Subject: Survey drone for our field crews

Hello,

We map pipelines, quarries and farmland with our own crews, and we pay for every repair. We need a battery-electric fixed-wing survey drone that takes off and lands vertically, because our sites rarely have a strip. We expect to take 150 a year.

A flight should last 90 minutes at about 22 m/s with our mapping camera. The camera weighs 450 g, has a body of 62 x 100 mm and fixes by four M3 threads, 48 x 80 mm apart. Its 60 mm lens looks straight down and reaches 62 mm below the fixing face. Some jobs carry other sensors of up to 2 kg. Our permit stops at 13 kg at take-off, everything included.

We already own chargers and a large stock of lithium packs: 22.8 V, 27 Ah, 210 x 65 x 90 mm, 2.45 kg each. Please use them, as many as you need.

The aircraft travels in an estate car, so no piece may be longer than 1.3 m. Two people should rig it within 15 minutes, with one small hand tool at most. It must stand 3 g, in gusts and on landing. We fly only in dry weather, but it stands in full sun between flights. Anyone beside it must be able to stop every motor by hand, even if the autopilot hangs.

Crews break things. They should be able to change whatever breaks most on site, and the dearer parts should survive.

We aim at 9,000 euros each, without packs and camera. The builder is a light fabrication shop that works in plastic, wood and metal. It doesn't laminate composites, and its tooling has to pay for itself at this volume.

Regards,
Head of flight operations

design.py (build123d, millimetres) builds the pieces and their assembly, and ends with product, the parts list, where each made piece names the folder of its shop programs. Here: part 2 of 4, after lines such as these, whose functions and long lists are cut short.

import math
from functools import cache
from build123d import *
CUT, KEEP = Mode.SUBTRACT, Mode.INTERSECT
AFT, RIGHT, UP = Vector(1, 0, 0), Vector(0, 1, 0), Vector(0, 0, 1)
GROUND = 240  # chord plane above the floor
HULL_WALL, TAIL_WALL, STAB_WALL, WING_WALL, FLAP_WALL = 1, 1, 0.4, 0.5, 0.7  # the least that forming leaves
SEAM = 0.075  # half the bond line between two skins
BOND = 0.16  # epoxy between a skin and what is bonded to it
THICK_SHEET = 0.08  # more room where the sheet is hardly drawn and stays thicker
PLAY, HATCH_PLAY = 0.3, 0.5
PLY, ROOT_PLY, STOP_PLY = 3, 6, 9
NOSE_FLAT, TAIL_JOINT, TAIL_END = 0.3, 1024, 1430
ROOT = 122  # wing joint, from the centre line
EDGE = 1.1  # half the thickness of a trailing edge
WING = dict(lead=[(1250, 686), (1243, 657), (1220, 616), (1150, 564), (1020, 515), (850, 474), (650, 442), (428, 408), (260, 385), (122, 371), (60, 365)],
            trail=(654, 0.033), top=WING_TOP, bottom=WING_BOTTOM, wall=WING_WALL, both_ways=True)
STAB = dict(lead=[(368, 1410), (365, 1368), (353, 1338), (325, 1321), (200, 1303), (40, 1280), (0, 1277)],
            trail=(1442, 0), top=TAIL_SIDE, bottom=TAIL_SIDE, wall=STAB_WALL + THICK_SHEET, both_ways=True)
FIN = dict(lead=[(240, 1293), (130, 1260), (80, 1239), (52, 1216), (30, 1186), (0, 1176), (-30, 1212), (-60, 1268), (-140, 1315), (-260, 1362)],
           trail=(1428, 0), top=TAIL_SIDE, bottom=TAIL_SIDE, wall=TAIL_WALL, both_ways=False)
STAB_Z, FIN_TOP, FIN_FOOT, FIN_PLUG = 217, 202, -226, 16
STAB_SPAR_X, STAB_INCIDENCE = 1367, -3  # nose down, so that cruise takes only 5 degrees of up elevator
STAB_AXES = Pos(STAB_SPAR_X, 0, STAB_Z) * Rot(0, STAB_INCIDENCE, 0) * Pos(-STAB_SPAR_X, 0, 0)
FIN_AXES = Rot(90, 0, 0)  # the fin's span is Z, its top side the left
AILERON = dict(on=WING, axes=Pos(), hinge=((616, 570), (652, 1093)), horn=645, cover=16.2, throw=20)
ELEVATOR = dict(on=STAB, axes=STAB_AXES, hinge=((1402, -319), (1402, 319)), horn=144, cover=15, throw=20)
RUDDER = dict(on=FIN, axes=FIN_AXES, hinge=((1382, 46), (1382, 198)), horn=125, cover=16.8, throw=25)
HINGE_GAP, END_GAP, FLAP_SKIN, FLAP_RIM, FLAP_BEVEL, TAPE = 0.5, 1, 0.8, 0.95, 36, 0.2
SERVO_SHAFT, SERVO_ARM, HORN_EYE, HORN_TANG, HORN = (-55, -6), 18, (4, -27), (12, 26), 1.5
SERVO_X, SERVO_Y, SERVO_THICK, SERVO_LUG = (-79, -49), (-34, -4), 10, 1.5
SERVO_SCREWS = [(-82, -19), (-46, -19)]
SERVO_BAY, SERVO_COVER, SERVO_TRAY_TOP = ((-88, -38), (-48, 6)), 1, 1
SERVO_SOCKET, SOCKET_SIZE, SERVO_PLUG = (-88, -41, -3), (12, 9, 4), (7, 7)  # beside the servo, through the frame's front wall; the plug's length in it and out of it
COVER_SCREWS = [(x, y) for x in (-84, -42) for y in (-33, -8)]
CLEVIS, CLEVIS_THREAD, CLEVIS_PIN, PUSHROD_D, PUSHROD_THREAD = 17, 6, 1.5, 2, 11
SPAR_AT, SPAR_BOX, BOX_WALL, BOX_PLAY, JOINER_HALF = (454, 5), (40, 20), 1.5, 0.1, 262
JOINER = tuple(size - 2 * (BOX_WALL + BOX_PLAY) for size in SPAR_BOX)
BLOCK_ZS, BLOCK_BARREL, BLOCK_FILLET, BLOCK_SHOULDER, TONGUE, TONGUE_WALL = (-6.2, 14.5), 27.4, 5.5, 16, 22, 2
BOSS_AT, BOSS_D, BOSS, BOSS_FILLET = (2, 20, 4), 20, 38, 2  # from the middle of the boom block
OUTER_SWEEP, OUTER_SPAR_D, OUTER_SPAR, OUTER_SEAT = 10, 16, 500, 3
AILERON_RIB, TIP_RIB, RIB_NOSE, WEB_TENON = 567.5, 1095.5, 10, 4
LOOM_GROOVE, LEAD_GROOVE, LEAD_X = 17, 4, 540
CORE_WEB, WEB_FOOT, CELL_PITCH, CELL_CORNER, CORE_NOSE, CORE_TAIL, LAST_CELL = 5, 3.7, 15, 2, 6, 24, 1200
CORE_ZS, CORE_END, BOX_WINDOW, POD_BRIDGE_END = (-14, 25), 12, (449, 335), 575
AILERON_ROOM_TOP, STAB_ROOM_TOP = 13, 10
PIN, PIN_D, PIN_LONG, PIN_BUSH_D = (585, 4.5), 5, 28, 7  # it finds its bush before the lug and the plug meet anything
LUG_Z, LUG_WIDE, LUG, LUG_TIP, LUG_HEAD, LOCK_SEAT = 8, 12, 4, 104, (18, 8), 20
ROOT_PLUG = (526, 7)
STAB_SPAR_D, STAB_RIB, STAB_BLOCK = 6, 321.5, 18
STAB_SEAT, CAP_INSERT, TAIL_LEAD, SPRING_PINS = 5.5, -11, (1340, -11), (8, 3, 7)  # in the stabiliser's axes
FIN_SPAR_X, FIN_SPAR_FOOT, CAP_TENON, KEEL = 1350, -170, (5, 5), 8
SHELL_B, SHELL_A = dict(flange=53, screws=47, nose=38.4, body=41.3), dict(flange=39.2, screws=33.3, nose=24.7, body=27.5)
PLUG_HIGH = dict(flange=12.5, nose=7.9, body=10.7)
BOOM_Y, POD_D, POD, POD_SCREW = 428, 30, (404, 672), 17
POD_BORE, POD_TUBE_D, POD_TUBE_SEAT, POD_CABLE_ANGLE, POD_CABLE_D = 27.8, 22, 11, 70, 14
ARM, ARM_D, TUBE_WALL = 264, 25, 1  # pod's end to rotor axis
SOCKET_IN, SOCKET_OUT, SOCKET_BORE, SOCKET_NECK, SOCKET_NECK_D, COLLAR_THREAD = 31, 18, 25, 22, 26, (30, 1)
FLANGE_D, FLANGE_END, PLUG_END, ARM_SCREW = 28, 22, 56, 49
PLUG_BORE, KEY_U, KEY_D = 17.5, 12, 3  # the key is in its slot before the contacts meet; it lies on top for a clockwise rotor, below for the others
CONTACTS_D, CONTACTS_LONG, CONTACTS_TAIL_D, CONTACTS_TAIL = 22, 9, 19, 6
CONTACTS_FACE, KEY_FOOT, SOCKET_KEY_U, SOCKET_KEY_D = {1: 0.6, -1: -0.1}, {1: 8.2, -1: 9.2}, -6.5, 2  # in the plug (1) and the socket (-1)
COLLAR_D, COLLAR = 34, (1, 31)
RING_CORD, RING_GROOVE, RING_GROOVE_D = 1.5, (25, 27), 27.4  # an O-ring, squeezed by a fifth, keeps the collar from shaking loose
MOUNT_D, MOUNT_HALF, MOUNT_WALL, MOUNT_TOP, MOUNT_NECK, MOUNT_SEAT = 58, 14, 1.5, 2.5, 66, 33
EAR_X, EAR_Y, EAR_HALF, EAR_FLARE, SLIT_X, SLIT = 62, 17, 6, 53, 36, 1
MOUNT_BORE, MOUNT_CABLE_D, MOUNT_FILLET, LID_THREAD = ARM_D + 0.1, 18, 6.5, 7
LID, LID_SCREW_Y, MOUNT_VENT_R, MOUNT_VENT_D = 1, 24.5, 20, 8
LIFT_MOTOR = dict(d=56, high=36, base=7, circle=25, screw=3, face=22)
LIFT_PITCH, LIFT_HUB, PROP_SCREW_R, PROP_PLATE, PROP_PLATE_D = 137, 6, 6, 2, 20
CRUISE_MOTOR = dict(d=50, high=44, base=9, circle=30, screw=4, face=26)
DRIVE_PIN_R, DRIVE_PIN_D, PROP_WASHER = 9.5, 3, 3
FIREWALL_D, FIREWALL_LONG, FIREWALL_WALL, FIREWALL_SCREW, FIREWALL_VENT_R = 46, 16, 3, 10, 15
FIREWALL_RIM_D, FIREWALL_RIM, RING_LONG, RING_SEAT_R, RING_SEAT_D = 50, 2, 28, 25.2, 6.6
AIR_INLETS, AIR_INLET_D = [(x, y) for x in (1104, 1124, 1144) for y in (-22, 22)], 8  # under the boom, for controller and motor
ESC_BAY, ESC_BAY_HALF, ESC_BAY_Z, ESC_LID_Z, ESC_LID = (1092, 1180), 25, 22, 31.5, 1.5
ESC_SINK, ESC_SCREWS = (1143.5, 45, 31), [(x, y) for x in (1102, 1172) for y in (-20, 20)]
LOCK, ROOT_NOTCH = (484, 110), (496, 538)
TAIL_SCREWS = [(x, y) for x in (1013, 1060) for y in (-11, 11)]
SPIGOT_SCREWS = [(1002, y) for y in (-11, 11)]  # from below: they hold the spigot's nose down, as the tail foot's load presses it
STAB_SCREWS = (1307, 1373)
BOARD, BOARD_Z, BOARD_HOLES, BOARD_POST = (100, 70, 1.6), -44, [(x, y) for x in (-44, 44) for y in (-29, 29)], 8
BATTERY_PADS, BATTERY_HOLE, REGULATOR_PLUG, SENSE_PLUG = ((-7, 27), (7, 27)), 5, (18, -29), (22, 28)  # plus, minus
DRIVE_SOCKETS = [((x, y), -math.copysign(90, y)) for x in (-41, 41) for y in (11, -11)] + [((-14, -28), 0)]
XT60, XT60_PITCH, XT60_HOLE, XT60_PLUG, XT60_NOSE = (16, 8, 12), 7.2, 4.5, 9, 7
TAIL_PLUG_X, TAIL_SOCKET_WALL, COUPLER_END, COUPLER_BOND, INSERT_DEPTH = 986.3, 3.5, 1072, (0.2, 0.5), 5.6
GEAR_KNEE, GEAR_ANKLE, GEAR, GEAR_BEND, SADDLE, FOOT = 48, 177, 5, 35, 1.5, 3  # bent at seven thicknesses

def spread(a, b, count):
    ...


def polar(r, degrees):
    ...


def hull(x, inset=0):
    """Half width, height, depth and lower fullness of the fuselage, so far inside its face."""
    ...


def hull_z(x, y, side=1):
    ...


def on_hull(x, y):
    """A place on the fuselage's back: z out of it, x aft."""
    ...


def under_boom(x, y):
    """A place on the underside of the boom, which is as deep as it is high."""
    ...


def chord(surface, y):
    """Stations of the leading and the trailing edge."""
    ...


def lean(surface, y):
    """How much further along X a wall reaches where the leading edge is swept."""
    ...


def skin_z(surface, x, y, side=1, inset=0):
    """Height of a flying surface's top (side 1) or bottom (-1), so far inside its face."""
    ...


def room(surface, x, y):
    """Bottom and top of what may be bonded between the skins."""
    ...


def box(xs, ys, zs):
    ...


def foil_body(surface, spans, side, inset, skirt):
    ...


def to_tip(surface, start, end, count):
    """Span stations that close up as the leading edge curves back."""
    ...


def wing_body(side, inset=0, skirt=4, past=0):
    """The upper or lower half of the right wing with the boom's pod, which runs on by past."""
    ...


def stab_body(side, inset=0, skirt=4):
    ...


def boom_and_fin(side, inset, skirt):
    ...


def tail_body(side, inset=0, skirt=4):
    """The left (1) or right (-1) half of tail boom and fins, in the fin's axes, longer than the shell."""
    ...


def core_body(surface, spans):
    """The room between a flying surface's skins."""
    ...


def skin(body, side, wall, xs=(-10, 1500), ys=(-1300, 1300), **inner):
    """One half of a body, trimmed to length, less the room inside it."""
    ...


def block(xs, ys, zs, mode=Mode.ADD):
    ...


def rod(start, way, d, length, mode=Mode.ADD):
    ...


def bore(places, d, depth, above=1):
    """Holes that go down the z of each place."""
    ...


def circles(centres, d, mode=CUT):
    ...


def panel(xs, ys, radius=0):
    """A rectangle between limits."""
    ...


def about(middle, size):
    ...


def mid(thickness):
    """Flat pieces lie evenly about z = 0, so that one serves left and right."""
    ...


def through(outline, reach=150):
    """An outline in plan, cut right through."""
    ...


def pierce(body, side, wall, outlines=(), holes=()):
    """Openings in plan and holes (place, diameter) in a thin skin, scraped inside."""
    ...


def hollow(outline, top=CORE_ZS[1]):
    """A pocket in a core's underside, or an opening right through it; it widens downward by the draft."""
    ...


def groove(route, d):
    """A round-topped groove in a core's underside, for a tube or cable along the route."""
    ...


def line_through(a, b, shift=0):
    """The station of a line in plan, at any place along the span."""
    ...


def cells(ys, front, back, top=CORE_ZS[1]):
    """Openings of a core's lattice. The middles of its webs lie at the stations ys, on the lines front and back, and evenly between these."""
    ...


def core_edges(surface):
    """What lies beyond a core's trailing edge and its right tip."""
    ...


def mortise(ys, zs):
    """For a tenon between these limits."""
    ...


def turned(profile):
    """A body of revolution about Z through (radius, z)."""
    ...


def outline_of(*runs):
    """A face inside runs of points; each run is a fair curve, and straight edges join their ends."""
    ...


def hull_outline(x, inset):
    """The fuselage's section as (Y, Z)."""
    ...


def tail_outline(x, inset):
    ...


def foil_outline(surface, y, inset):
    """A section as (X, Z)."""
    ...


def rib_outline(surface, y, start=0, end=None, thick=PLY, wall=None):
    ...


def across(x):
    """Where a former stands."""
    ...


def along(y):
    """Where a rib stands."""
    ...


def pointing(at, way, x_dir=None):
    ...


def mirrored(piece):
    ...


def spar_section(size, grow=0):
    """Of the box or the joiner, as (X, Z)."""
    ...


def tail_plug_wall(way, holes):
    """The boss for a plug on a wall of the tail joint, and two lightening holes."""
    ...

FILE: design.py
def root_rib(outline, spar, pin_d, lug_play):
    """Root rib and stub rib are cut to one pattern of openings, and the spar's opening sets them in line."""
    with BuildPart() as part:
        with BuildSketch(mid(ROOT_PLY)):
            add(outline)
            add(spar_section(spar, 0.1), mode=CUT)
            circles([PIN], pin_d + 0.1)
            circles([(398, 5), (418, 6), (568, 6)], 10)
            add(panel(about(LOCK[0], LUG_WIDE + lug_play), about(LUG_Z, LUG + lug_play)), mode=CUT)
            add(panel(about(ROOT_PLUG[0], SHELL_B["flange"] + 1.4), about(ROOT_PLUG[1], PLUG_HIGH["flange"] + 1.4)), mode=CUT)
        extrude(amount=ROOT_PLY)
    return part.part


def make_stub_rib():
    return root_rib(rib_outline(WING, ROOT, thick=0, wall=HULL_WALL), JOINER, PIN_BUSH_D, 2.4)


def make_lock_block():
    """The wing's lug slides in by a funnel, and the thumb screw draws it up against the roof; a dummy lug sets it while it is bonded. Origin: on the screw's axis."""
    face = ROOT - PLAY - ROOT_PLY - LOCK[1]
    slot = lambda grow: panel(about(0, LUG_WIDE + 0.6 + grow), (LUG_Z - LUG / 2 - 0.5 - grow / 2, LUG_Z + LUG / 2 + 0.2 + grow / 2))
    with BuildPart() as part:
        block((-10, 10), (LUG_TIP - LOCK[1] - 2, face), (0, LOCK_SEAT))
        extrude(along(face) * slot(0), 20, dir=-RIGHT, mode=CUT)
        loft([along(face) * slot(2), along(face - 2) * slot(0)], mode=CUT)
        bore([Pos(0, 0, LOCK_SEAT)], 4.4, LOCK_SEAT)
    return part.part


def tail_screws():
    """Two into the spigot from above, two into the tail's side of the coupler, two into the spigot from below."""
    return [on_hull(x, y) for x, y in TAIL_SCREWS] + [under_boom(x, y) for x, y in SPIGOT_SCREWS]


def make_tail_socket():
    """The fuselage's end: a sleeve for the tail's coupler, and a wall for the plug."""
    start, inset = TAIL_PLUG_X - PLAY - PLY, HULL_WALL + BOND
    with BuildPart() as part:
        extrude(across(start) * hull_outline(TAIL_JOINT, inset), TAIL_JOINT - PLAY - start, dir=AFT)
        extrude(across(start + PLY) * hull_outline(TAIL_JOINT, inset + TAIL_SOCKET_WALL), 60, dir=AFT, mode=CUT)
        tail_plug_wall(-1, (-17, 17))
        bore([place for place in tail_screws() if place.position.X < TAIL_JOINT], 3.4, 8)
    return part.part


def drive_sockets():
    """On the board's face: right wing twice, left wing twice, tail; x toward plus."""
    return [Pos(*at, BOARD[2]) * Rot(0, 0, angle) for at, angle in DRIVE_SOCKETS]


def make_power_board():
    with BuildPart() as part:
        with BuildSketch():
            RectangleRounded(*BOARD[:2], 4)
            circles(BOARD_HOLES, 3.2)
            circles(BATTERY_PADS, BATTERY_HOLE)
        extrude(amount=BOARD[2])
        bore([socket * Pos(x, 0) for socket in drive_sockets() for x in about(0, XT60_PITCH)], XT60_HOLE, BOARD[2])
    return part.part


# ------------------------------------------------------------------ control surfaces and their linkages

def hinge_line(flap):
    """The hinge lies in the top skin."""
    return [Vector(x, y, skin_z(flap["on"], x, y)) for x, y in flap["hinge"]]


def link_axes(flap):
    a, b = hinge_line(flap)
    way = (b - a).normalized()
    aft = way.cross(UP).normalized()
    return Plane(a + way * ((flap["horn"] - a.Y) / way.Y), aft, aft.cross(way)).location


def flap_axes(flap):
    """The middle of the hinge, with z square to the flap's top."""
    a, b = hinge_line(flap)
    top = (Vector(chord(flap["on"], a.Y)[1], a.Y, EDGE) - a).cross(b - a).normalized()
    return Plane((a + b) / 2, (b - a).cross(top), top)


def web_axes(flap):
    a, b = (Vector(*end) for end in flap["hinge"])
    way = (b - a).normalized()
    return Plane(a - way.cross(UP) * (HINGE_GAP + PLY / 2), way, way.cross(UP)).location


def flap_cutout(flap, past=0):
    """What is cut from both skins, in plan."""
    (x0, y0), (x1, y1) = flap["hinge"]
    front = lambda y: (x0 + (x1 - x0) * (y - y0) / (y1 - y0) - HINGE_GAP, y)
    ys = y0 - END_GAP, y1 + END_GAP + past
    return outline_of(*[[p] for p in (front(ys[0]), front(ys[1]), *((chord(flap["on"], y)[1] + 8, y) for y in ys[::-1]))])


def servo_opening(flap):
    corners = [(link_axes(flap) * Pos(x, y, -flap["cover"])).position for x in SERVO_BAY[0] for y in SERVO_BAY[1]]
    with BuildSketch() as sketch:
        add(outline_of(*[[(corners[k].X, corners[k].Y)] for k in (0, 1, 3, 2)]))
        fillet(sketch.vertices(), 3)
    return sketch.sketch.face()


def flap_body(flap, inset=0, rim=-FLAP_RIM):
    """The wedge under a flap's top skin, in the flap's axes; its front is bevelled to clear the web."""
    surface, local = flap["on"], flap_axes(flap).to_local_coords
    hinge = [local(p) for p in hinge_line(flap)]
    edge = [local(Vector(chord(surface, y)[1], y, EDGE)) for _, y in flap["hinge"]]
    below = [local(Vector(x, y, skin_z(surface, x, y, -1))) for x, y in (*flap["hinge"], (chord(surface, flap["hinge"][0][1])[1], flap["hinge"][0][1]))]
    drafted = lambda a, b: (b - a).cross(UP).normalized() - UP * 0.08
    bevel = polar(-1, FLAP_BEVEL)
    faces = [(Vector(HINGE_GAP, 0, -FLAP_RIM), Vector(bevel[0], 0, bevel[1])), (below[0], (below[1] - below[0]).cross(below[2] - below[0])),
             (edge[0], drafted(*edge)), (hinge[0], drafted(hinge[0], edge[0])), (hinge[1], drafted(edge[1], hinge[1]))]
    body = box((-20, 100), (-400, 400), (-30, rim))
    for point, out in faces:
        body = body.split(Plane(point - out.normalized() * inset, z_dir=out), Keep.BOTTOM)
    return body


def horn_slot(flap):
    """In the flap's axes."""
    ends = [flap_axes(flap).to_local_coords((link_axes(flap) * Pos(x, 0, -11)).position) for x in HORN_TANG]
    with BuildSketch() as sketch:
        with Locations(((ends[0].X + ends[1].X) / 2, ends[0].Y)):
            SlotCenterToCenter(ends[1].X - ends[0].X + 1, HORN + 0.2)
    return sketch.sketch.face()


def flap_tray(flap):
    with BuildPart() as part:
        add(flap_body(flap))
        add(flap_body(flap, FLAP_WALL, 2), mode=CUT)
        through(horn_slot(flap))
    return part.part


def flap_skin(flap):
    rim = flap_body(flap).faces().sort_by(Axis.Z)[-1]
    with BuildPart() as part:
        extrude(Pos(0, 0, FLAP_RIM - FLAP_SKIN / 2) * rim, FLAP_SKIN, dir=UP)
    return part.part


def make_right_aileron():
    return flap_tray(AILERON)


def make_left_aileron():
    return mirrored(flap_tray(AILERON))


def make_elevator():
    return flap_tray(ELEVATOR)


def make_rudder():
    return flap_tray(RUDDER)


def make_aileron_skin():
    return flap_skin(AILERON)


def make_elevator_skin():
    return flap_skin(ELEVATOR)


def make_rudder_skin():
    return flap_skin(RUDDER)


def make_hinge_tape(flap):
    """Aramid tape folded into the gap: one leg lies on the web, the other on the flap's front."""
    down, bevel = flap_axes(flap).to_local_coords(flap_axes(flap).origin - UP), Vector(*polar(1, FLAP_BEVEL - 90))
    web = Vector(down.X, down.Z).normalized()
    a, b = hinge_line(flap)

    def fold(inset):
        gap = HINGE_GAP - inset
        front, heel = Vector(-gap, 0), Vector(gap, -FLAP_RIM - inset / 3)
        return [[p] for p in (front + web * 6, front + web * (inset + 0.1), Vector(gap, -inset - 0.1), heel, heel + bevel * 5)]

    with BuildPart() as part:
        extrude(Plane.XZ * outline_of(*fold(0.02), *fold(0.02 + TAPE)[::-1]), (b - a).length / 2 - 2, both=True)
    return part.part


def web_ends(flap):
    return [(x - HINGE_GAP, y) for x, y in flap["hinge"]]


def web_tenon(flap, end):
    """Its lower and upper edge."""
    return about(sum(room(flap["on"], *web_ends(flap)[end])) / 2, WEB_TENON)


def rear_web(flap):
    """It closes the skins ahead of a flap, and is tenoned into the ribs at the flap's ends."""
    ends = web_ends(flap)
    (low0, high0), (low1, high1) = (room(flap["on"], *end) for end in ends)
    start, end = 0.3 - END_GAP, math.dist(*ends) + END_GAP - 0.3
    with BuildPart() as part:
        with BuildSketch(mid(PLY)):
            Polygon((start, low0), (end, low1), (end, high1), (start, high0), align=None)
            add([panel((start - PLY, start), web_tenon(flap, 0)), panel((end, end + PLY), web_tenon(flap, 1))])
        extrude(amount=PLY)
    return part.part


def end_rib(flap, end, y, start=None, spar=None):
    """It closes the skins beside a flap."""
    x = web_ends(flap)[end][0] - PLY / 2
    with BuildPart() as part:
        with BuildSketch(mid(PLY)):
            add(rib_outline(flap["on"], y, start or x - RIB_NOSE))
            add(mortise(about(x, PLY + 0.5), web_tenon(flap, end)), mode=CUT)
            if spar:
                circles([spar], STAB_SPAR_D + 0.15)
        extrude(amount=PLY)
    return part.part


def flap_room(flap, rib_starts):
    """What a flap, its web and its end ribs take out of a core."""
    (x0, y0), (x1, y1) = web_ends(flap)
    (a, b), gap = rib_starts, END_GAP + PLY + BOND
    corners = [(a - BOND, y0 - gap), (a - BOND, y0 - END_GAP + BOND), (x0 - PLY - BOND, y0 - END_GAP + BOND), (x1 - PLY - BOND, y1 + END_GAP - BOND),
               (b - BOND, y1 + END_GAP - BOND), (b - BOND, y1 + gap), (x1 + 100, y1 + gap), (x0 + 100, y0 - gap)]
    return outline_of(*[[p] for p in corners])


def make_aileron_web():
    return rear_web(AILERON)


def make_elevator_web():
    return rear_web(ELEVATOR)


def servo_frame(flap, bond=BOND, top=None):
    """It fills the opening in the lower skin, in link axes. It is bonded under the top skin or, if it has a top of its own, lies in the core."""
    (x0, x1), (y0, y1) = SERVO_BAY
    seat, shaft_z = SERVO_COVER - flap["cover"], SERVO_SHAFT[1]
    under_skin = foil_body(flap["on"], spread(flap["horn"] + y0 - 15, flap["horn"] + y1 + 15, 5), 1, flap["on"]["wall"] + bond, 30)
    with BuildPart() as part:
        extrude(Pos(0, 0, seat) * panel((x0 + BOND, x1 - BOND), (y0 + BOND, y1 - BOND), 3), (top or 25) - seat)
        add(link_axes(flap).inverse() * under_skin, mode=KEEP)
        floor = shaft_z + SERVO_THICK / 2 + 0.1
        block((SERVO_X[0] - 0.2, SERVO_X[1] + 0.2), (SERVO_Y[0] - 0.2, SERVO_Y[1]), (-30, floor), CUT)
        block((x0 + 2, x1 - 2), (SERVO_Y[1], y1 - 2), (-30, floor), CUT)  # the arm swings here
        block((x0 + 2, x1 - 2), about(SERVO_SCREWS[0][1], 14), (-30, shaft_z + SERVO_LUG / 2), CUT)
        block((x0 + 2, x1 - 2), about(SERVO_SOCKET[1], SOCKET_SIZE[1] + 0.6), (-30, floor), CUT)  # the plug, and a loop of its lead
        block((x0, x0 + 2), about(SERVO_SOCKET[1], SOCKET_SIZE[1] + 0.2), (SERVO_SOCKET[2] - SOCKET_SIZE[2] / 2 - 0.1, floor), CUT)
        block((SERVO_X[0] + 2, SERVO_X[1] - 6), (SERVO_SOCKET[1], SERVO_Y[0]), (-30, floor), CUT)  # the lead's way out
        if not top:
            through(panel((SERVO_X[0] + 3, SERVO_X[1] - 3), (SERVO_Y[0] + 3, SERVO_Y[1] - 3), 4))
        bore([pointing((x, y, shaft_z), -UP) for x, y in SERVO_SCREWS], 1.7, 20)
        bore([pointing((x, y, seat), -UP) for x, y in COVER_SCREWS], 1.7, 7)
    return part.part


def servo_lead(flap):
    """The last stretch of the lead to a servo's socket."""
    x, y, z = SERVO_SOCKET
    return [(link_axes(flap) * Pos(x - ahead, y - beside, z)).position for ahead, beside in ((8, 24), (7, 6), (0, 0))]


def make_right_servo_frame():
    return servo_frame(AILERON, top=SERVO_TRAY_TOP)


def make_left_servo_frame():
    return mirrored(make_right_servo_frame())


def make_elevator_servo_frame():
    return servo_frame(ELEVATOR, BOND + THICK_SHEET)


def make_rudder_servo_frame():
    return servo_frame(RUDDER, 2 * BOND)


def make_servo_cover():
    (x0, x1), (y0, y1) = SERVO_BAY
    with BuildPart() as part:
        with BuildSketch(mid(SERVO_COVER)):
            add(panel((x0 + PLAY, x1 - PLAY), (y0 + PLAY, y1 - PLAY), 3))
            with Locations((SERVO_SHAFT[0], 0)):
                SlotOverall(27, 3, mode=CUT)
            circles(COVER_SCREWS, 2.5)
        extrude(amount=SERVO_COVER)
    return part.part


def control_horn(flap):
    """Its tang goes through the flap's underside and is bonded to the top skin too."""
    (x0, x1), (eye_x, eye_z) = HORN_TANG, HORN_EYE
    link = Plane(link_axes(flap))
    up = link.to_local_coords(link.origin + flap_axes(flap).z_dir)
    top = lambda x: (x, -(FLAP_SKIN + BOND + up.X * x) / up.Z)
    with BuildPart() as part:
        with BuildSketch(mid(HORN)) as side:
            Polygon(top(x0), (x0, -15), (eye_x - 6, eye_z + 1), (eye_x + 1, eye_z - 5.5), (x1, -15), top(x1), align=None)
            fillet([v for v in side.vertices() if v.Y < eye_z + 2], 2.5)
            circles([HORN_EYE], CLEVIS_PIN + 0.1)
        extrude(amount=HORN)
    return part.part


def make_aileron_horn():
    return control_horn(AILERON)


def make_elevator_horn():
    return control_horn(ELEVATOR)


def make_rudder_horn():
    return control_horn(RUDDER)


def arm_eye():
    return SERVO_SHAFT[0], SERVO_SHAFT[1] - SERVO_ARM


def pushrod_length():
    return round(math.dist(arm_eye(), HORN_EYE)) - 2 * (CLEVIS - CLEVIS_THREAD)


def make_pushrod():
    with BuildPart() as part:
        Cylinder(PUSHROD_D / 2, pushrod_length())
        chamfer(part.edges().filter_by(GeomType.CIRCLE), 0.2)
    return part.part


# ------------------------------------------------------------------ wing

def pod_screws():
    return [Pos(x, BOOM_Y, POD_D / 2) for x in (POD[0] + POD_SCREW, POD[1] - POD_SCREW)]


@cache
def wing_skin(side):
    with BuildPart() as part:
        add(skin(wing_body, side, WING_WALL, ys=(ROOT + SEAM, 1300), past=1))
        through(flap_cutout(AILERON))
        if side > 0:
            bore(pod_screws(), 3.4, 3)
        else:
            through(servo_opening(AILERON))
    return part.part


def make_right_upper_skin():
    return wing_skin(1)


def make_right_lower_skin():
    return wing_skin(-1)


def make_left_upper_skin():
    return mirrored(wing_skin(1))


def make_left_lower_skin():
    return mirrored(wing_skin(-1))


def block_axes():
    return Pos(SPAR_AT[0], BOOM_Y, 0)


def boss_axes():
    """At the foot of the boom block's boss, z along the outer spar."""
    return pointing(BOSS_AT, polar(1, 90 - OUTER_SWEEP), UP)


def block_profile():
    """As (Y, Z), before the tongue and the boss are cut from its ends."""
    with BuildSketch() as sketch:
        add(panel((-BLOCK_SHOULDER - TONGUE, BOSS_AT[1] + BOSS + 2), BLOCK_ZS))
        Circle(BLOCK_BARREL / 2)
        fillet([v for v in sketch.vertices() if abs(v.X) < BLOCK_BARREL / 2 and v.Y < -1], BLOCK_FILLET)
    return sketch.sketch.face()


def tongue_outline(inset=0, radius=1):
    """As (X, Z)."""
    return panel(about(0, JOINER[0] - 2 * inset), about(SPAR_AT[1], JOINER[1] - 2 * inset), radius)


def make_right_boom_block():
    """It joins the box, the outer spar and the pod's tube; the spar's bending passes round the tube over the block's whole width. Origin: on the boom's axis."""
    with BuildPart() as waste:
        with BuildSketch(Plane.XZ) as ring_section:
            add(panel((BOSS_D / 2, 60), (0, 60)))
            fillet(ring_section.vertices().sort_by_distance((0, 0, 0))[0], BOSS_FILLET)
            add(panel((0, 60), (BOSS, 60)))
        revolve(axis=Axis.Z)
    with BuildPart() as part:
        extrude(across(0) * block_profile(), JOINER[0] / 2, both=True)
        block((-30, 30), (-60, -BLOCK_SHOULDER), (-30, 30), CUT)
        extrude(along(-BLOCK_SHOULDER) * tongue_outline(), TONGUE, dir=-RIGHT)
        extrude(along(-BLOCK_SHOULDER) * tongue_outline(TONGUE_WALL, 4.5), TONGUE, dir=-RIGHT, mode=CUT)
        add(boss_axes() * waste.part, mode=CUT)
        bore([boss_axes() * Pos(0, 0, BOSS)], OUTER_SPAR_D + 0.2, BOSS + OUTER_SEAT)
        rod((-30, 0, 0), AFT, POD_TUBE_D + 0.2, 60, CUT)
    return part.part


def make_left_boom_block():
    return mirrored(make_right_boom_block())


def make_root_rib():
    return root_rib(rib_outline(WING, ROOT + ROOT_PLY / 2, thick=ROOT_PLY), SPAR_BOX, PIN_D, 0.3)


def make_aileron_rear_rib():
    return end_rib(AILERON, 0, AILERON_RIB)


def make_tip_rib():
    return end_rib(AILERON, 1, TIP_RIB)


def pod_tube_axes():
    return pointing((sum(POD) / 2, BOOM_Y, 0), AFT, UP)


def loom_route():
    """From the room behind the root plug to the hole in the pod's tube."""
    return [Vector(ROOT_PLUG[0], ROOT + 45, ROOT_PLUG[1]), (pod_tube_axes() * radial(POD_TUBE_D / 2, POD_CABLE_ANGLE, 0)).position]


def aileron_lead():
    return [loom_route()[0] + UP * 5, Vector(LEAD_X, BOOM_Y + 20, 13.5), *servo_lead(AILERON)]


@cache
def wing_core_blank():
    return core_body(WING, to_tip(WING, ROOT - 10, WING["lead"][0][0] - CORE_END / 2, 40))


def wing_cells():
    """Bay by bay, between the nose, the grooves, the servo, the aileron's web and the trailing edge. Where these converge, the bays are short, so that no cell gets too narrow."""
    w, plan = CORE_WEB / 2, lambda *points: [(point.X, point.Y) for point in points]
    nose, tail = (lambda y: chord(WING, y)[0] + CORE_NOSE), (lambda y: chord(WING, y)[1] - CORE_TAIL)
    at = lambda x: lambda y: x
    sides = lambda points, wide: [line_through(*points, shift) for shift in about(0, wide + CORE_WEB)]
    spar = plan(*((block_axes() * boss_axes() * Pos(0, 0, z)).position for z in (BOSS, OUTER_SPAR)))
    box_sides, plug_back = [at(x) for x in about(SPAR_AT[0], SPAR_BOX[0] + CORE_WEB)], at(ROOT_PLUG[0] + SHELL_B["flange"] / 2 + 4 + w)
    loom, lead = sides(plan(*loom_route()), LOOM_GROOVE), sides(plan(*aileron_lead()[1:3]), LEAD_GROOVE)
    boss, tube, web = sides(spar, BOSS_D), sides(spar, OUTER_SPAR_D), line_through(*web_ends(AILERON), -PLY - w)
    servo = servo_opening(AILERON).bounding_box()
    root, plug, inner, outer = ROOT + PLAY + ROOT_PLY + w, ROOT + 46 + w, BOOM_Y - BLOCK_SHOULDER - w, BOOM_Y + BOSS_AT[1] + 5 + w
    boss_end, spar_end, (before, after), aileron = spar[0][1] + 2 * w, spar[1][1] + w, (servo.min.Y - w, servo.max.Y + w), AILERON_RIB - PLY / 2 - w
    bays = [(spread(root, inner, 6), nose, box_sides[0]), (spread(plug, inner, 3), box_sides[1], loom[0]), ((root, plug), plug_back, tail), (spread(plug, inner, 3), loom[1], tail),
            ((outer, boss_end), nose, boss[0]), ((outer, boss_end), boss[1], lead[0]), ((outer, aileron), lead[1], tail),
            (spread(boss_end, spar_end, 5), nose, tube[0]), (spread(boss_end, before, 6), tube[1], lead[0]), ((aileron, before), at(lead[1](aileron)), at(web(aileron) - RIB_NOSE)),
            ((before, after), at(servo.max.X + w), web), (spread(after, spar_end, 3), tube[1], web), ((spar_end, TIP_RIB - PLY / 2 - w), nose, web),
            (spread(TIP_RIB + PLY / 2 + w, LAST_CELL, 3), nose, tail)]
    return [cell for bay in bays for cell in cells(*bay)]


@cache
def wing_core_hollows():
    """All open downward, so that the core is laid over the frame and its cables."""
    root, (front, back), shoulder = ROOT + PLAY + ROOT_PLY + BOND, about(SPAR_AT[0], SPAR_BOX[0] + 2 * BOND), BOOM_Y - BLOCK_SHOULDER
    boss = lambda z: (block_axes() * boss_axes() * Pos(0, 0, z)).position
    servo_top = (link_axes(AILERON) * Pos(0, SERVO_BAY[1][0], SERVO_TRAY_TOP)).position.Z
    with BuildPart() as part:
        hollow(panel((chord(WING, ROOT)[0] - 10, chord(WING, ROOT)[1] + 10), (ROOT - 20, root)))
        hollow(core_edges(WING))
        hollow(flap_room(AILERON, [x - PLY / 2 - RIB_NOSE for x, _ in web_ends(AILERON)]), AILERON_ROOM_TOP)
        hollow(panel((front, back), (ROOT, BOOM_Y)), SPAR_AT[1] + SPAR_BOX[1] / 2 + BOND)
        hollow(panel((front, BOX_WINDOW[0]), (BOX_WINDOW[1], BOOM_Y)))
        hollow(panel((front, back), (shoulder - BOND, BOOM_Y + BOSS_AT[1] + 5)))
        for xs in ((POD[0] - 10, SPAR_AT[0]), (POD_BRIDGE_END, POD[1] + 10)):
            hollow(panel(xs, about(BOOM_Y, POD_D)))
        groove([(x, BOOM_Y, 0) for x in (SPAR_AT[0], POD_BRIDGE_END)], POD_TUBE_D + 2 * BOND)
        groove([boss(0), boss(BOSS)], BOSS_D + 2 * BOND)
        groove([boss(0), boss(OUTER_SPAR - OUTER_SEAT)], OUTER_SPAR_D + 2 * BOND)
        hollow(panel((SPAR_AT[0], ROOT_PLUG[0]), (ROOT, root + LUG_HEAD[1])), LUG_Z + LUG / 2 + BOND)
        hollow(panel(about(ROOT_PLUG[0], SHELL_B["flange"] + 8), (ROOT, ROOT + 46)))
        hollow(servo_opening(AILERON), servo_top + BOND)
        groove(loom_route(), LOOM_GROOVE)
        groove(aileron_lead(), LEAD_GROOVE)
        add(wing_cells())
    return part.part


def make_right_wing_core():
    """It is bonded to both skins and backs their seams. 
     The adhesive foams, and fills the grooves under the spars."""
    with BuildPart() as part:
        add(wing_core_blank())
        add(wing_core_hollows(), mode=CUT)
    return part.part


def make_left_wing_core():
    return mirrored(make_right_wing_core())


def make_wing_lug():
    """Its head lies behind the root rib. Origin: on the lock screw's axis."""
    shoulder = ROOT + PLAY + ROOT_PLY - LOCK[1]
    with BuildPart() as part:
        with BuildSketch(mid(LUG)) as plan:
            add([panel(about(0, LUG_WIDE), (LUG_TIP - LOCK[1], shoulder)), panel(about(0, LUG_HEAD[0]), (shoulder, shoulder + LUG_HEAD[1]))])
            chamfer(plan.vertices().group_by(Axis.Y)[0], 1.5)
            Circle(2, mode=CUT)  # M4
        extrude(amount=LUG)
    return part.part


# ------------------------------------------------------------------ lift arms

def tube(d, wall, length):
    with BuildPart() as part:
        turned([(d / 2 - wall, 0), (d / 2, 0), (d / 2, length), (d / 2 - wall, length)])
    return part.part


def radial(r, angle, z):
    """A place at radius r about Z whose own z points outward."""
    return pointing((*polar(r, angle), z), (*polar(1, angle), 0), UP)


def make_pod_tube():
    """Origin: in its middle."""
    half = (POD[1] - POD[0]) / 2
    with BuildPart() as part:
        add(Pos(0, 0, POD_TUBE_SEAT + 0.1 - half) * tube(POD_TUBE_D, TUBE_WALL, 2 * (half - POD_TUBE_SEAT - 0.1)))
        bore([radial(POD_TUBE_D / 2, POD_CABLE_ANGLE, 0)], POD_CABLE_D, 6)
        bore([radial(POD_TUBE_D / 2, 0, way * (half - POD_SCREW)) for way in (1, -1)], 3.2, 3)
    return part.part


def contacts_seat(way):
    """Where the insert of the plug (1) or the socket (-1) stops."""
    return CONTACTS_FACE[way] + way * CONTACTS_LONG


def socket_profile():
    """Outside and inside as (radius, u), from the inner end."""
    neck, spigot, thread = SOCKET_NECK_D / 2, POD_BORE / 2, COLLAR_THREAD[0] / 2
    seat, rib, insert, mouth = POD_TUBE_D / 2 + 0.1, CONTACTS_TAIL_D / 2, CONTACTS_D / 2, SOCKET_BORE / 2
    return ([(neck - 0.3, -SOCKET_IN), (neck, 0.3 - SOCKET_IN), (neck, -SOCKET_NECK), (spigot, -SOCKET_NECK), (spigot, 0.1), (thread, 0.1),
             (thread, SOCKET_OUT - 0.8), (thread - 0.8, SOCKET_OUT)],
            [(seat + 0.5, -SOCKET_IN), (seat, 0.5 - SOCKET_IN), (seat, -POD_TUBE_SEAT), (rib, -POD_TUBE_SEAT), (rib, contacts_seat(-1)), (insert, contacts_seat(-1)),
             (insert, 0), (mouth, 0), (mouth, SOCKET_OUT - 0.4), (mouth + 0.4, SOCKET_OUT)])


def plug_profile():
    spigot, stub = SOCKET_BORE / 2 - 0.04, ARM_D / 2 - TUBE_WALL - 0.1
    seat, tail, inside = CONTACTS_D / 2, CONTACTS_TAIL_D / 2, PLUG_BORE / 2
    return ([(spigot - 0.5, 0.5), (spigot, 1), (spigot, SOCKET_OUT), (FLANGE_D / 2, SOCKET_OUT), (FLANGE_D / 2, FLANGE_END), (stub, FLANGE_END),
             (stub, PLUG_END - 0.5), (stub - 0.5, PLUG_END)],
            [(seat + 0.3, 0.5), (seat, 0.8), (seat, contacts_seat(1)), (tail, contacts_seat(1)), (tail, SOCKET_OUT), (inside, SOCKET_OUT),
             (inside, PLUG_END - 0.5), (inside + 0.5, PLUG_END)])


def collar_profile():
    outside, thread, lip = COLLAR_D / 2, COLLAR_THREAD[0] / 2, ARM_D / 2 + 0.2
    return ([(outside - 0.5, COLLAR[0]), (outside, COLLAR[0] + 0.5), (outside, COLLAR[1] - 7), (outside - 2.5, COLLAR[1])],
            [(thread, COLLAR[0]), (thread, SOCKET_OUT), (thread + 0.2, SOCKET_OUT), (thread + 0.2, FLANGE_END), (lip, FLANGE_END),
             (lip, RING_GROOVE[0]), *[(RING_GROOVE_D / 2, u) for u in RING_GROOVE], (lip, RING_GROOVE[1]), (lip, COLLAR[1])])


def ring(profile):
    turned(profile[0] + profile[1][::-1])


def make_arm_socket():
    with BuildPart() as part:
        ring(socket_profile())
        with BuildSketch(Plane.YZ):
            with Locations((0, KEY_U + 5)):
                SlotCenterToCenter(10, KEY_D + 0.1, rotation=90)  # for the plug's key
        extrude(amount=POD_D, mode=CUT)
        bore([radial(POD_D / 2, angle, -POD_SCREW) for angle in (0, 180)], 3, 8)  # it is fitted either way up
        bore([radial(POD_D / 2, 0, SOCKET_KEY_U)], SOCKET_KEY_D + 0.1, 8)
    return part.part


def arm_screws(r):
    return [radial(r, angle, ARM_SCREW) for angle in (60, 180, 300)]


def make_arm_plug():
    with BuildPart() as part:
        ring(plug_profile())
        bore(arm_screws(ARM_D / 2), 3, 6)
        bore([radial(SOCKET_BORE / 2, 0, KEY_U)], KEY_D + 0.1, 5)
    return part.part


def make_arm_collar():
    with BuildPart() as part:
        ring(collar_profile())
    return part.part


def make_arm_tube():
    """Bought by the length, and drilled at fitting through the plug's and the mount's holes."""
    with BuildPart() as part:
        add(Pos(0, 0, FLANGE_END) * tube(ARM_D, TUBE_WALL, ARM - MOUNT_SEAT - FLANGE_END))
        bore(arm_screws(ARM_D / 2), 3.2, 3)
        bore([radial(ARM_D / 2, angle, ARM - EAR_X) for angle in (0, 180)], 2.3, 3)
    return part.part


def bolt_circle(motor, start=0):
    return [polar(motor["circle"] / 2, start + angle) for angle in range(0, 360, 90)]

def mount_outline(ears=False):
    with BuildSketch() as sketch:
        Circle(MOUNT_D / 2)
        add(panel((0, MOUNT_NECK), (-MOUNT_HALF, MOUNT_HALF)))
        fillet([v for v in sketch.vertices() if 0 < v.X < MOUNT_D / 2 and abs(v.Y) > 1], MOUNT_FILLET)
        if ears:
            ear = [(EAR_FLARE, MOUNT_HALF), (EAR_X - 3, EAR_Y + 3.5), (MOUNT_NECK, EAR_Y + 3.5)]
            add(outline_of(*[[p] for p in ear + [(x, -y) for x, y in ear[::-1]]]))
            fillet([v for v in sketch.vertices() if abs(v.X - EAR_FLARE) < 1], MOUNT_FILLET)
            fillet([v for v in sketch.vertices() if abs(v.Y) > EAR_Y], 3)
    return sketch.sketch.face()


def mount_pocket():
    """The controller's room, between the bosses of the lid's screws."""
    with BuildSketch() as sketch:
        Circle(MOUNT_D / 2 - MOUNT_WALL)
        circles([(0, LID_SCREW_Y), (0, -LID_SCREW_Y)], 7)
        fillet([v for v in sketch.vertices() if 1 < abs(v.X) < 6], MOUNT_FILLET)
    return sketch.sketch.face()


def mount_vents():
    return [polar(MOUNT_VENT_R, angle) for angle in (0, 60, 120, 180, 240, 300)]


def make_motor_mount():
    """Origin: on the rotor's axis, at the height of the arm's; x toward the wing."""
    with BuildPart() as part:
        extrude(mount_outline(), MOUNT_HALF, both=True)
        extrude(mount_outline(ears=True), EAR_HALF, both=True)
        extrude(Pos(0, 0, -MOUNT_HALF) * mount_pocket(), 2 * MOUNT_HALF - MOUNT_TOP, mode=CUT)
        rod((MOUNT_SEAT, 0, 0), AFT, MOUNT_BORE, MOUNT_NECK, CUT)
        rod((MOUNT_D / 4, 0, 0), AFT, MOUNT_CABLE_D, MOUNT_NECK, CUT)
        block((SLIT_X, MOUNT_NECK), (-30, 30), about(0, SLIT), CUT)
        bore([Pos(x, y, MOUNT_HALF) for x, y in bolt_circle(LIFT_MOTOR, 45)] + [Pos(EAR_X, 0, MOUNT_HALF)], 3.2, 4)
        bore([Pos(x, y, MOUNT_HALF) for x, y in [(0, 0)] + mount_vents()], MOUNT_VENT_D, 4)
        bore([Pos(EAR_X, y, EAR_HALF) for y in (-EAR_Y, EAR_Y)], 2.5, 2 * EAR_HALF)
        bore([Pos(EAR_X, y, EAR_HALF) for y in (-EAR_Y, EAR_Y)], 2.8, EAR_HALF)
        bore([pointing((0, y, -MOUNT_HALF), -UP) for y in (-LID_SCREW_Y, LID_SCREW_Y)], 2.5, LID_THREAD)
    return part.part


def make_mount_lid():
    """It is the controller's heat sink, in the rotor's wash."""
    with BuildPart() as part:
        with BuildSketch(mid(LID)):
            Circle(MOUNT_D / 2)
            circles([(0, LID_SCREW_Y), (0, -LID_SCREW_Y)], 2.8)
            with Locations((0, 16), (0, -16)):
                SlotOverall(28, 4, mode=CUT)
        extrude(amount=LID)
    return part.part


def make_prop_washer():
    """It spreads the nut's 2.5 kN over the whole wooden hub."""
    with BuildPart() as part:
        with BuildSketch(mid(PROP_WASHER)):
            Circle(CRUISE_MOTOR["face"] / 2)
            Circle(3.1, mode=CUT)
        extrude(amount=PROP_WASHER)
    return part.part


def make_prop_plate():
    with BuildPart() as part:
        with BuildSketch(mid(PROP_PLATE)):
            Circle(PROP_PLATE_D / 2)
            Circle(2.1, mode=CUT)
            circles([(0, PROP_SCREW_R), (0, -PROP_SCREW_R)], 3.2)
        extrude(amount=PROP_PLATE)
    return part.part


# ------------------------------------------------------------------ tail

def esc_notch():
    """In the fin's axes."""
    return panel(ESC_BAY, (ESC_BAY_Z, ESC_BAY_Z + 22), 3.5)


def cruise_axes():
    """On the firewall's aft face, z aft."""
    return pointing((TAIL_END, 0, 0), AFT, UP)


def firewall_screws(r=RING_SEAT_R):
    return [radial(r, angle, -FIREWALL_SCREW) for angle in (45, 135, 225, 315)]


def tail_shell(side):
    """In the fin's axes."""
    holes = ([(on_hull(x, y), 3.4) for x, y in TAIL_SCREWS if x > TAIL_JOINT] + [(under_boom(x, y), AIR_INLET_D) for x, y in AIR_INLETS]
             + [(cruise_axes() * place, RING_SEAT_D) for place in firewall_screws(hull(TAIL_END)[0])])
    with BuildPart() as part:
        add(skin(tail_body, side, TAIL_WALL, xs=(TAIL_JOINT + SEAM, TAIL_END), ys=(FIN_FOOT, FIN_TOP)))
        boom, fin = boom_and_fin(side, 0.6 * TAIL_WALL, 6)
        add(boom & fin, mode=CUT)  # the sheet thins over the crease between them
        pierce(tail_body, side, TAIL_WALL, [flap_cutout(RUDDER, past=12), esc_notch()] + [servo_opening(RUDDER)] * (side < 0),
               [(FIN_AXES.inverse() * place, d) for place, d in holes if place.position.Y * side < 0])
    return part.part


def make_left_tail_shell():
    return tail_shell(1)


def make_right_tail_shell():
    return tail_shell(-1)


def make_tail_coupler():
    """Bonded into the tail; its oval spigot keys it in the fuselage's socket."""
    start, inset = TAIL_PLUG_X + PLAY, HULL_WALL + BOND + TAIL_SOCKET_WALL + 0.2
    with BuildPart() as part:
        loft([across(x) * hull_outline(TAIL_JOINT, inset + lead) for x, lead in ((start, 1), (start + 1.5, 0), (TAIL_JOINT + 1, 0))], ruled=True)
        loft([across(x) * tail_outline(COUPLER_END, TAIL_WALL + bond) for x, bond in zip((TAIL_JOINT, COUPLER_END), COUPLER_BOND)], ruled=True)
        extrude(across(start + PLY) * hull_outline(TAIL_JOINT, inset + 2), 100, dir=AFT, mode=CUT)
        extrude(across(TAIL_JOINT + 4) * hull_outline(TAIL_JOINT, TAIL_WALL + BOND + 2), 100, dir=AFT, mode=CUT)
        tail_plug_wall(1, (-17, 17))
        for place in tail_screws():  # bosses for the inserts
            top = inset + 1 if place.position.X < TAIL_JOINT else TAIL_WALL + 1.5
            add(place * Solid.make_cylinder(5.5, INSERT_DEPTH + 6 - top, Plane.XY.offset(-INSERT_DEPTH - 6)))
        bore(tail_screws(), 4, INSERT_DEPTH + 4)
        bore(tail_screws(), 3.2, 14)
    return part.part


def make_controller_frame():
    """It levels the boom's back round the cruise controller."""
    xs = (ESC_BAY[0] + 0.2, ESC_BAY[1] - 0.2)
    with BuildPart() as part:
        block(xs, about(0, 2 * ESC_BAY_HALF), (ESC_BAY_Z + 0.2, ESC_LID_Z))
        fillet(part.edges().filter_by(Axis.Y).group_by(Axis.Z)[0], 3.5)
        block((xs[0] + 4, xs[1] - 4), about(0, 2 * ESC_BAY_HALF - 5.5), (ESC_BAY_Z - 2, ESC_BAY_Z + 1))  # locates it between the shells
        through(panel((xs[0] + 6, xs[1] - 5), (-16.5, 16.5), 3))
        bore([Pos(x, y, ESC_LID_Z) for x, y in ESC_SCREWS], 1.7, 7)
    return part.part


def make_controller_lid():
    with BuildPart() as part:
        with BuildSketch(mid(ESC_LID)):
            add(panel((ESC_BAY[0] + PLAY, ESC_BAY[1] - PLAY), about(0, 2 * ESC_BAY_HALF), 3))
            add(panel(about(ESC_SINK[0], ESC_SINK[1] + 0.6), about(0, ESC_SINK[2] + 0.6), 1), mode=CUT)
            circles(ESC_SCREWS, 2.5)
        extrude(amount=ESC_LID)
    return part.part


def firewall_profile():
    r, rim, inside = FIREWALL_D / 2, FIREWALL_RIM_D / 2, FIREWALL_D / 2 - FIREWALL_WALL
    return ([(r - 0.8, -FIREWALL_LONG), (r, 0.8 - FIREWALL_LONG), (r, -FIREWALL_RIM), (rim, -FIREWALL_RIM), (rim, -0.3), (rim - 0.3, 0)],
            [(inside + 0.3, -FIREWALL_LONG), (inside, 0.3 - FIREWALL_LONG), (inside, -FIREWALL_WALL), (8, -FIREWALL_WALL), (8, 0)])


def make_firewall_ring():
    """Bonded into the boom's end, across both seams. It takes the thrust from the firewall's rim and the heads of its screws, and keeps the motor's heat off the shells."""
    end, r = TAIL_END - FIREWALL_RIM, FIREWALL_D / 2 + 0.1
    with BuildPart() as part:
        extrude(across(end) * tail_outline(TAIL_END, TAIL_WALL + THICK_SHEET + BOND), RING_LONG, dir=-AFT)
        rod((end, 0, 0), -AFT, 2 * r, RING_LONG, CUT)
        add(Solid.make_cone(r + 0.4, r, 0.4, Plane((end, 0, 0), z_dir=-AFT)), mode=CUT)
        seats = [cruise_axes() * place for place in firewall_screws()]
        bore(seats, RING_SEAT_D, 0)
        bore(seats, 3.3, 4)
    return part.part


def firewall_vents():
    return [polar(FIREWALL_VENT_R, angle) for angle in range(45, 360, 90)]


def make_firewall():
    """A cup that comes out of its ring with the motor."""
    with BuildPart() as part:
        ring(firewall_profile())
        bore([Pos(x, y) for x, y in bolt_circle(CRUISE_MOTOR)], 4.3, FIREWALL_WALL + 1)
        bore([Pos(x, y) for x, y in firewall_vents()], 8, FIREWALL_WALL + 1)
        bore(firewall_screws(FIREWALL_D / 2), 3, FIREWALL_WALL + 1)
    return part.part


def post_x():
    return RUDDER["hinge"][0][0] - HINGE_GAP - PLY / 2


def fin_frame(x, thick, foot, bond=BOND, rib=None):
    """It runs through both fins and round the boom's inside, and is tenoned into the cap."""
    top = FIN_TOP - FIN_PLUG
    side = [(min(skin_z(FIN, face, z, 1, TAIL_WALL + bond) for face in about(x, thick)), z) for z in spread(foot, top, 24)]
    with BuildPart() as part:
        with BuildSketch(mid(thick)):
            add([outline_of(side, [(-y, z) for y, z in side[::-1]]), tail_outline(x + thick / 2, TAIL_WALL + bond)])
            add(panel(about(0, CAP_TENON[0]), (top, top + CAP_TENON[1])))
            Circle(16, mode=CUT)
            if rib:
                add(mortise(about(0, WEB_TENON), about(rib, PLY)), mode=CUT)
        extrude(amount=thick)
    return part.part


def make_fin_post():
    """From the foot to the stabiliser's seat; it carries the rudder."""
    return fin_frame(post_x(), PLY, FIN_FOOT + FIN_PLUG, rib=fin_rib_z())


def make_fin_spar():
    """It takes a side load on foot or stabiliser, 9 N m, past the boom's thin wall."""
    return fin_frame(FIN_SPAR_X, ROOT_PLY, FIN_SPAR_FOOT, bond=0.2)


def fin_rib_z():
    return RUDDER["hinge"][0][1] - END_GAP - PLY / 2


def make_fin_rib():
    with BuildPart() as part:
        with BuildSketch(mid(PLY)):
            add([rib_outline(FIN, fin_rib_z(), post_x() + PLY / 2), panel(about(post_x(), PLY), about(0, WEB_TENON))])
        extrude(amount=PLY)
    return part.part


def fin_nose(z):
    """The station where a fin is just wide enough inside for a keel."""
    inset = TAIL_WALL + THICK_SHEET + BOND
    x = chord(FIN, z)[0] + inset * lean(FIN, z)
    for step in (1, 0.1, 0.01):
        while skin_z(FIN, x + step, z, 1, inset) < PLY / 2:
            x += step
    return x


def keel_edges(zs):
    """Front and back of a keel behind a fin's leading edge, as (X, Z)."""
    front = [(fin_nose(z), z) for z in spread(*zs, 22)]
    return front, [(x + KEEL * lean(FIN, z), z) for x, z in front[::-1]]


def make_upper_keel():
    """It lies across the seam of the upper fin, lines the shells up and laps both."""
    with BuildPart() as part:
        with BuildSketch(mid(PLY)):
            add(outline_of(*keel_edges((ESC_LID_Z + 4, FIN_TOP - FIN_PLUG))))
        extrude(amount=PLY)
    return part.part


def make_lower_keel():
    """The same along the boom's belly and the lower fin, from the coupler to the foot."""
    belly = lambda x: hull_z(x, PLY / 2, -1) + TAIL_WALL + THICK_SHEET + BOND
    front, back = keel_edges((belly(chord(FIN, -30)[0]), FIN_FOOT + FIN_PLUG))
    boom = [(x, belly(x)) for x in spread(COUPLER_END, front[0][0], 6)[:-1]] + front[:1]
    with BuildPart() as part:
        with BuildSketch(mid(PLY)):
            add(outline_of(boom, front, back, [(x, z + KEEL) for x, z in boom[::-1]]))
        extrude(amount=PLY)
    return part.part


def fin_plug(z0, z1, end=None):
    """What fills the fin between two heights."""
    loft([Pos(0, 0, z) * rib_outline(FIN, z, end=end, thick=0, wall=TAIL_WALL + BOND) for z in (z0, z1)], ruled=True)


def cap_inserts():
    return [STAB_AXES * Pos(x, 0, CAP_INSERT) for x in STAB_SCREWS]


def spring_pin_pocket(low, high):
    """For one half of the stabiliser's connector, between two heights above its pads."""
    return box(about(TAIL_LEAD[0], SPRING_PINS[0] + 0.3), about(0, SPRING_PINS[1] + 0.3), (TAIL_LEAD[1] + low, TAIL_LEAD[1] + high))


def make_fin_cap():
    """The stabiliser's saddle."""
    end = post_x() + PLY / 2
    with BuildPart() as part:
        fin_plug(FIN_TOP - FIN_PLUG, FIN_TOP + SEAM, end)
        extrude(Pos(0, 0, FIN_TOP + SEAM) * (foil_outline(FIN, FIN_TOP, 0) & panel((0, end), (-20, 20))).face(), STAB_Z - FIN_TOP - 5, dir=UP)
        extrude(STAB_AXES * Pos(0, 0, -0.1) * along(20) * foil_outline(STAB, 0, 0), 40, dir=-RIGHT, mode=CUT)
        bore(cap_inserts(), 5, 8, above=20)
        bore(cap_inserts(), 4.2, 30)
        add(STAB_AXES * spring_pin_pocket(-SPRING_PINS[2], 5), mode=CUT)
        bore([STAB_AXES * Pos(TAIL_LEAD[0], 0, TAIL_LEAD[1])], 3, 30)
        for x, thick in ((FIN_SPAR_X, ROOT_PLY), (post_x(), PLY)):
            extrude(Pos(0, 0, FIN_TOP - FIN_PLUG) * mortise(about(x, thick), about(0, CAP_TENON[0])), CAP_TENON[1] + 0.2, mode=CUT)
        extrude(along(20) * panel((STAB_SCREWS[0] + 8, TAIL_LEAD[0] - 8), (FIN_TOP - FIN_PLUG + 3, FIN_TOP - 3), 3), 40, dir=-RIGHT, mode=CUT)
    return part.part


def make_tail_foot():
    lead, trail = chord(FIN, FIN_FOOT)
    with BuildPart() as part:
        extrude(Pos(0, 0, -GROUND) * panel((lead - 2, trail + 1), (-7, 7), 6.5), GROUND + FIN_FOOT - SEAM)
        fillet(part.faces().sort_by(Axis.Z)[0].edges(), 4)
        fin_plug(FIN_FOOT - SEAM, FIN_FOOT + FIN_PLUG)
    return part.part


def stab_skin(side):
    with BuildPart() as part:
        add(skin(stab_body, side, STAB_WALL))
        through(flap_cutout(ELEVATOR))
        if side < 0:
            through(servo_opening(ELEVATOR))
        for x, d in [(x, 9 if side > 0 else 4.5) for x in STAB_SCREWS] + [(TAIL_LEAD[0], 10)] * (side < 0):
            rod((x, 0, 0), UP * side, d, 20, CUT)
    return part.part


def make_upper_stabiliser_skin():
    return stab_skin(1)


def make_lower_stabiliser_skin():
    return stab_skin(-1)


def elevator_web_front():
    return ELEVATOR["hinge"][0][0] - HINGE_GAP - PLY


def make_stabiliser_tip_rib():
    return end_rib(ELEVATOR, 1, STAB_RIB, STAB_SPAR_X - RIB_NOSE, (STAB_SPAR_X, 0))


def make_stabiliser_block():
    """It takes the thumb screws' squeeze between the skins."""
    with BuildPart() as part:
        extrude(along(0) * rib_outline(STAB, 0.1, STAB_SCREWS[0] - 12, elevator_web_front(), STAB_BLOCK), STAB_BLOCK / 2, both=True)
        rod((STAB_SPAR_X, -STAB_BLOCK, 0), RIGHT, STAB_SPAR_D + 0.15, 2 * STAB_BLOCK, CUT)
        seats = [Pos(x, 0, STAB_SEAT) for x in STAB_SCREWS]
        bore(seats, 8.6, 0, above=10)
        bore(seats, 4.4, 20)
        add(spring_pin_pocket(0, SPRING_PINS[2] + 2), mode=CUT)
        block(about(TAIL_LEAD[0], 6), (-1.5, STAB_BLOCK), (-2, 5), CUT)  # the lead's way out
        for xs in ((STAB_SCREWS[0] + 8, TAIL_LEAD[0] - 7), (TAIL_LEAD[0] + 7, STAB_SPAR_X - 6)):
            extrude(along(0) * panel(xs, (-6, 6), 3), STAB_BLOCK, both=True, mode=CUT)
    return part.part


def elevator_lead():
    return [Vector(TAIL_LEAD[0], STAB_BLOCK / 2, 2.5), Vector(TAIL_LEAD[0] - 8, 32, 2), *servo_lead(ELEVATOR)]


@cache
def stabiliser_core_blank():
    half = core_body(STAB, to_tip(STAB, 0, STAB["lead"][0][0] - CORE_END / 2, 20))
    return half.fuse(half.mirror(Plane.XZ))


def stabiliser_cells():
    """Ahead of the spar, where the right half also has the servo and its lead, and behind it."""
    w, servo, socket = CORE_WEB / 2, servo_opening(ELEVATOR).bounding_box(), servo_lead(ELEVATOR)[-1]
    nose, web = (lambda y: chord(STAB, y)[0] + CORE_NOSE), (lambda y: elevator_web_front() - w)
    spar = [lambda y, x=x: x for x in about(STAB_SPAR_X, STAB_SPAR_D + CORE_WEB)]
    lead = line_through((TAIL_LEAD[0], STAB_BLOCK / 2), (socket.X, socket.Y), LEAD_GROOVE + w)
    inner, outer = STAB_BLOCK / 2 + w, STAB_RIB - PLY / 2 - w
    bays = [(spread(-inner, -outer, 4), nose, spar[0]), (((inner + socket.Y) / 2, servo.min.Y - w), lead, spar[0]), (spread(servo.max.Y + w, outer, 3), nose, spar[0]),
            *[(spread(hand * inner, hand * outer, 4), spar[1], web) for hand in (1, -1)]]
    return [cell for bay in bays for cell in cells(*bay, STAB_ROOM_TOP)]


@cache
def stabiliser_core_hollows():
    with BuildPart() as part:
        hollow(core_edges(STAB))
        mirror(about=Plane.XZ)
        hollow(flap_room(ELEVATOR, [STAB_SPAR_X - RIB_NOSE] * 2), STAB_ROOM_TOP)
        hollow(panel((STAB_SCREWS[0] - 12 - BOND, ELEVATOR["hinge"][0][0]), about(0, STAB_BLOCK + 2 * BOND)))
        groove([(STAB_SPAR_X, y, 0) for y in (-STAB_RIB, STAB_RIB)], STAB_SPAR_D + 2 * BOND)
        hollow(servo_opening(ELEVATOR), STAB_ROOM_TOP)
        groove(elevator_lead()[:3], LEAD_GROOVE)
        bend, _, socket = servo_lead(ELEVATOR)
        hollow(panel((bend.X - LEAD_GROOVE / 2, socket.X + 5), (bend.Y - 8, socket.Y + LEAD_GROOVE / 2)))
        add(stabiliser_cells())
    return part.part


def make_stabiliser_core():
    """A lattice like the wing's."""
    with BuildPart() as part:
        add(stabiliser_core_blank())
        add(stabiliser_core_hollows(), mode=CUT)
    return part.part


# ------------------------------------------------------------------ bought parts

HEADS = {("ISO7380", 3): (5.7, 1.65), ("ISO7380", 4): (7.6, 2.2), ("ISO4762", 2.5): (4.5, 2.5), ("ISO4762", 3): (5.5, 3), ("ISO4762", 4): (7, 4),
         ("ISO7045", 2): (4, 1.6), ("ISO7045", 2.5): (5, 2.1), ("TAPPING", 2.2): (4.2, 1.8), ("TAPPING", 2.9): (5.5, 2.4)}


@cache
def screw(standard, d, length):
    wide, high = HEADS[standard, d]
    r, point = wide / 2, 0.4 * d if standard == "TAPPING" else 0.12 * d
    crown = {"ISO7380": [(r, 0.15 * high), (0.85 * r, 0.55 * high), (0.45 * r, high)], "ISO4762": [(r, 0.9 * high), (0.9 * r, high)]}.get(standard, [(r, 0.45 * high), (0.62 * r, high)])
    with BuildPart() as part:
        turned([(0, -length), (d / 2 - point, -length), (d / 2, point * (2 if standard == "TAPPING" else 1) - length), (d / 2, 0), (r, 0), *crown, (0, high)])
        with BuildSketch(Plane.XY.offset(high)):
            if standard in ("ISO7380", "ISO4762"):
                RegularPolygon(0.38 * d, 6)
            else:
                Rectangle(r, 0.2 * d)
                Rectangle(0.2 * d, r)
        extrude(amount=-0.55 * high, mode=CUT)
    return part.part


def make_thumb_screw(length):
    """M4, with a knurled head of 11 on a collar of 8."""
    with BuildPart() as part:
        turned([(0, -length), (1.5, -length), (2, 0.5 - length), (2, 0), (4, 0), (4, 6), (5, 6), (5.5, 6.5), (5.5, 9), (5, 9.5), (0, 9.5)])
        bore([Pos(*polar(5.7, angle), 9.5) for angle in range(0, 360, 20)], 1, 3.5)
    return part.part


def dowel(d, length):
    with BuildPart() as part:
        rod((0, 0, 0), UP, d, length)
        chamfer(part.edges().filter_by(GeomType.CIRCLE), d / 10)
    return part.part


def make_incidence_pin():
    with BuildPart() as part:
        turned([(0, 0), (PIN_D / 2, 0), (PIN_D / 2, PIN_LONG - 5), (1.9, PIN_LONG - 2.5), (0.6, PIN_LONG), (0, PIN_LONG)])
    return part.part


def make_pin_bush():
    with BuildPart() as part:
        turned([(PIN_D / 2 + 0.6, 0), (PIN_BUSH_D / 2, 0), (PIN_BUSH_D / 2, ROOT_PLY), (PIN_D / 2 + 0.05, ROOT_PLY), (PIN_D / 2 + 0.05, 0.6)])
    return part.part


def box_tube(size, length, radius, lead=0):
    """A rectangular carbon tube along z; its ends may be sanded to a lead-in."""
    with BuildPart() as part:
        extrude(panel(about(0, size[0]), about(0, size[1]), radius), length)
        if lead:
            chamfer(part.faces().filter_by(Axis.Z).edges(), lead)
        extrude(panel(about(0, size[0] - 2 * BOX_WALL), about(0, size[1] - 2 * BOX_WALL), 0.5), length, mode=CUT)
    return part.part


def make_set_screw():
    with BuildPart() as part:
        rod((0, 0, 0), -UP, 3, 6)
        chamfer(part.faces().sort_by(Axis.Z)[0].edges(), 0.35)
        with BuildSketch():
            RegularPolygon(0.87, 6)
        extrude(amount=-2, mode=CUT)
    return part.part


def make_insert(d, length):
    with BuildPart() as part:
        turned([(d / 2, 0), (d / 2 + 0.5, 0), (d / 2 + 0.5, -length), (d / 2, -length)])
    return part.part


def hexagon(across_flats, high, thread):
    with BuildPart() as part:
        with BuildSketch():
            RegularPolygon(across_flats / 2, 6, major_radius=False)
            Circle(thread / 2, mode=CUT)
        extrude(amount=high)
    return part.part


def make_prop_nut():
    with BuildPart() as part:
        add(hexagon(10, 5.2, 6))
        turned([(3, 5.2), (4.7, 5.2), (4, 7), (3, 7)])
    return part.part


def make_gear_pad():
    with BuildPart() as part:
        turned([(0, 0), (8, 0), (6.7, -FOOT), (0, -FOOT)])
    return part.part
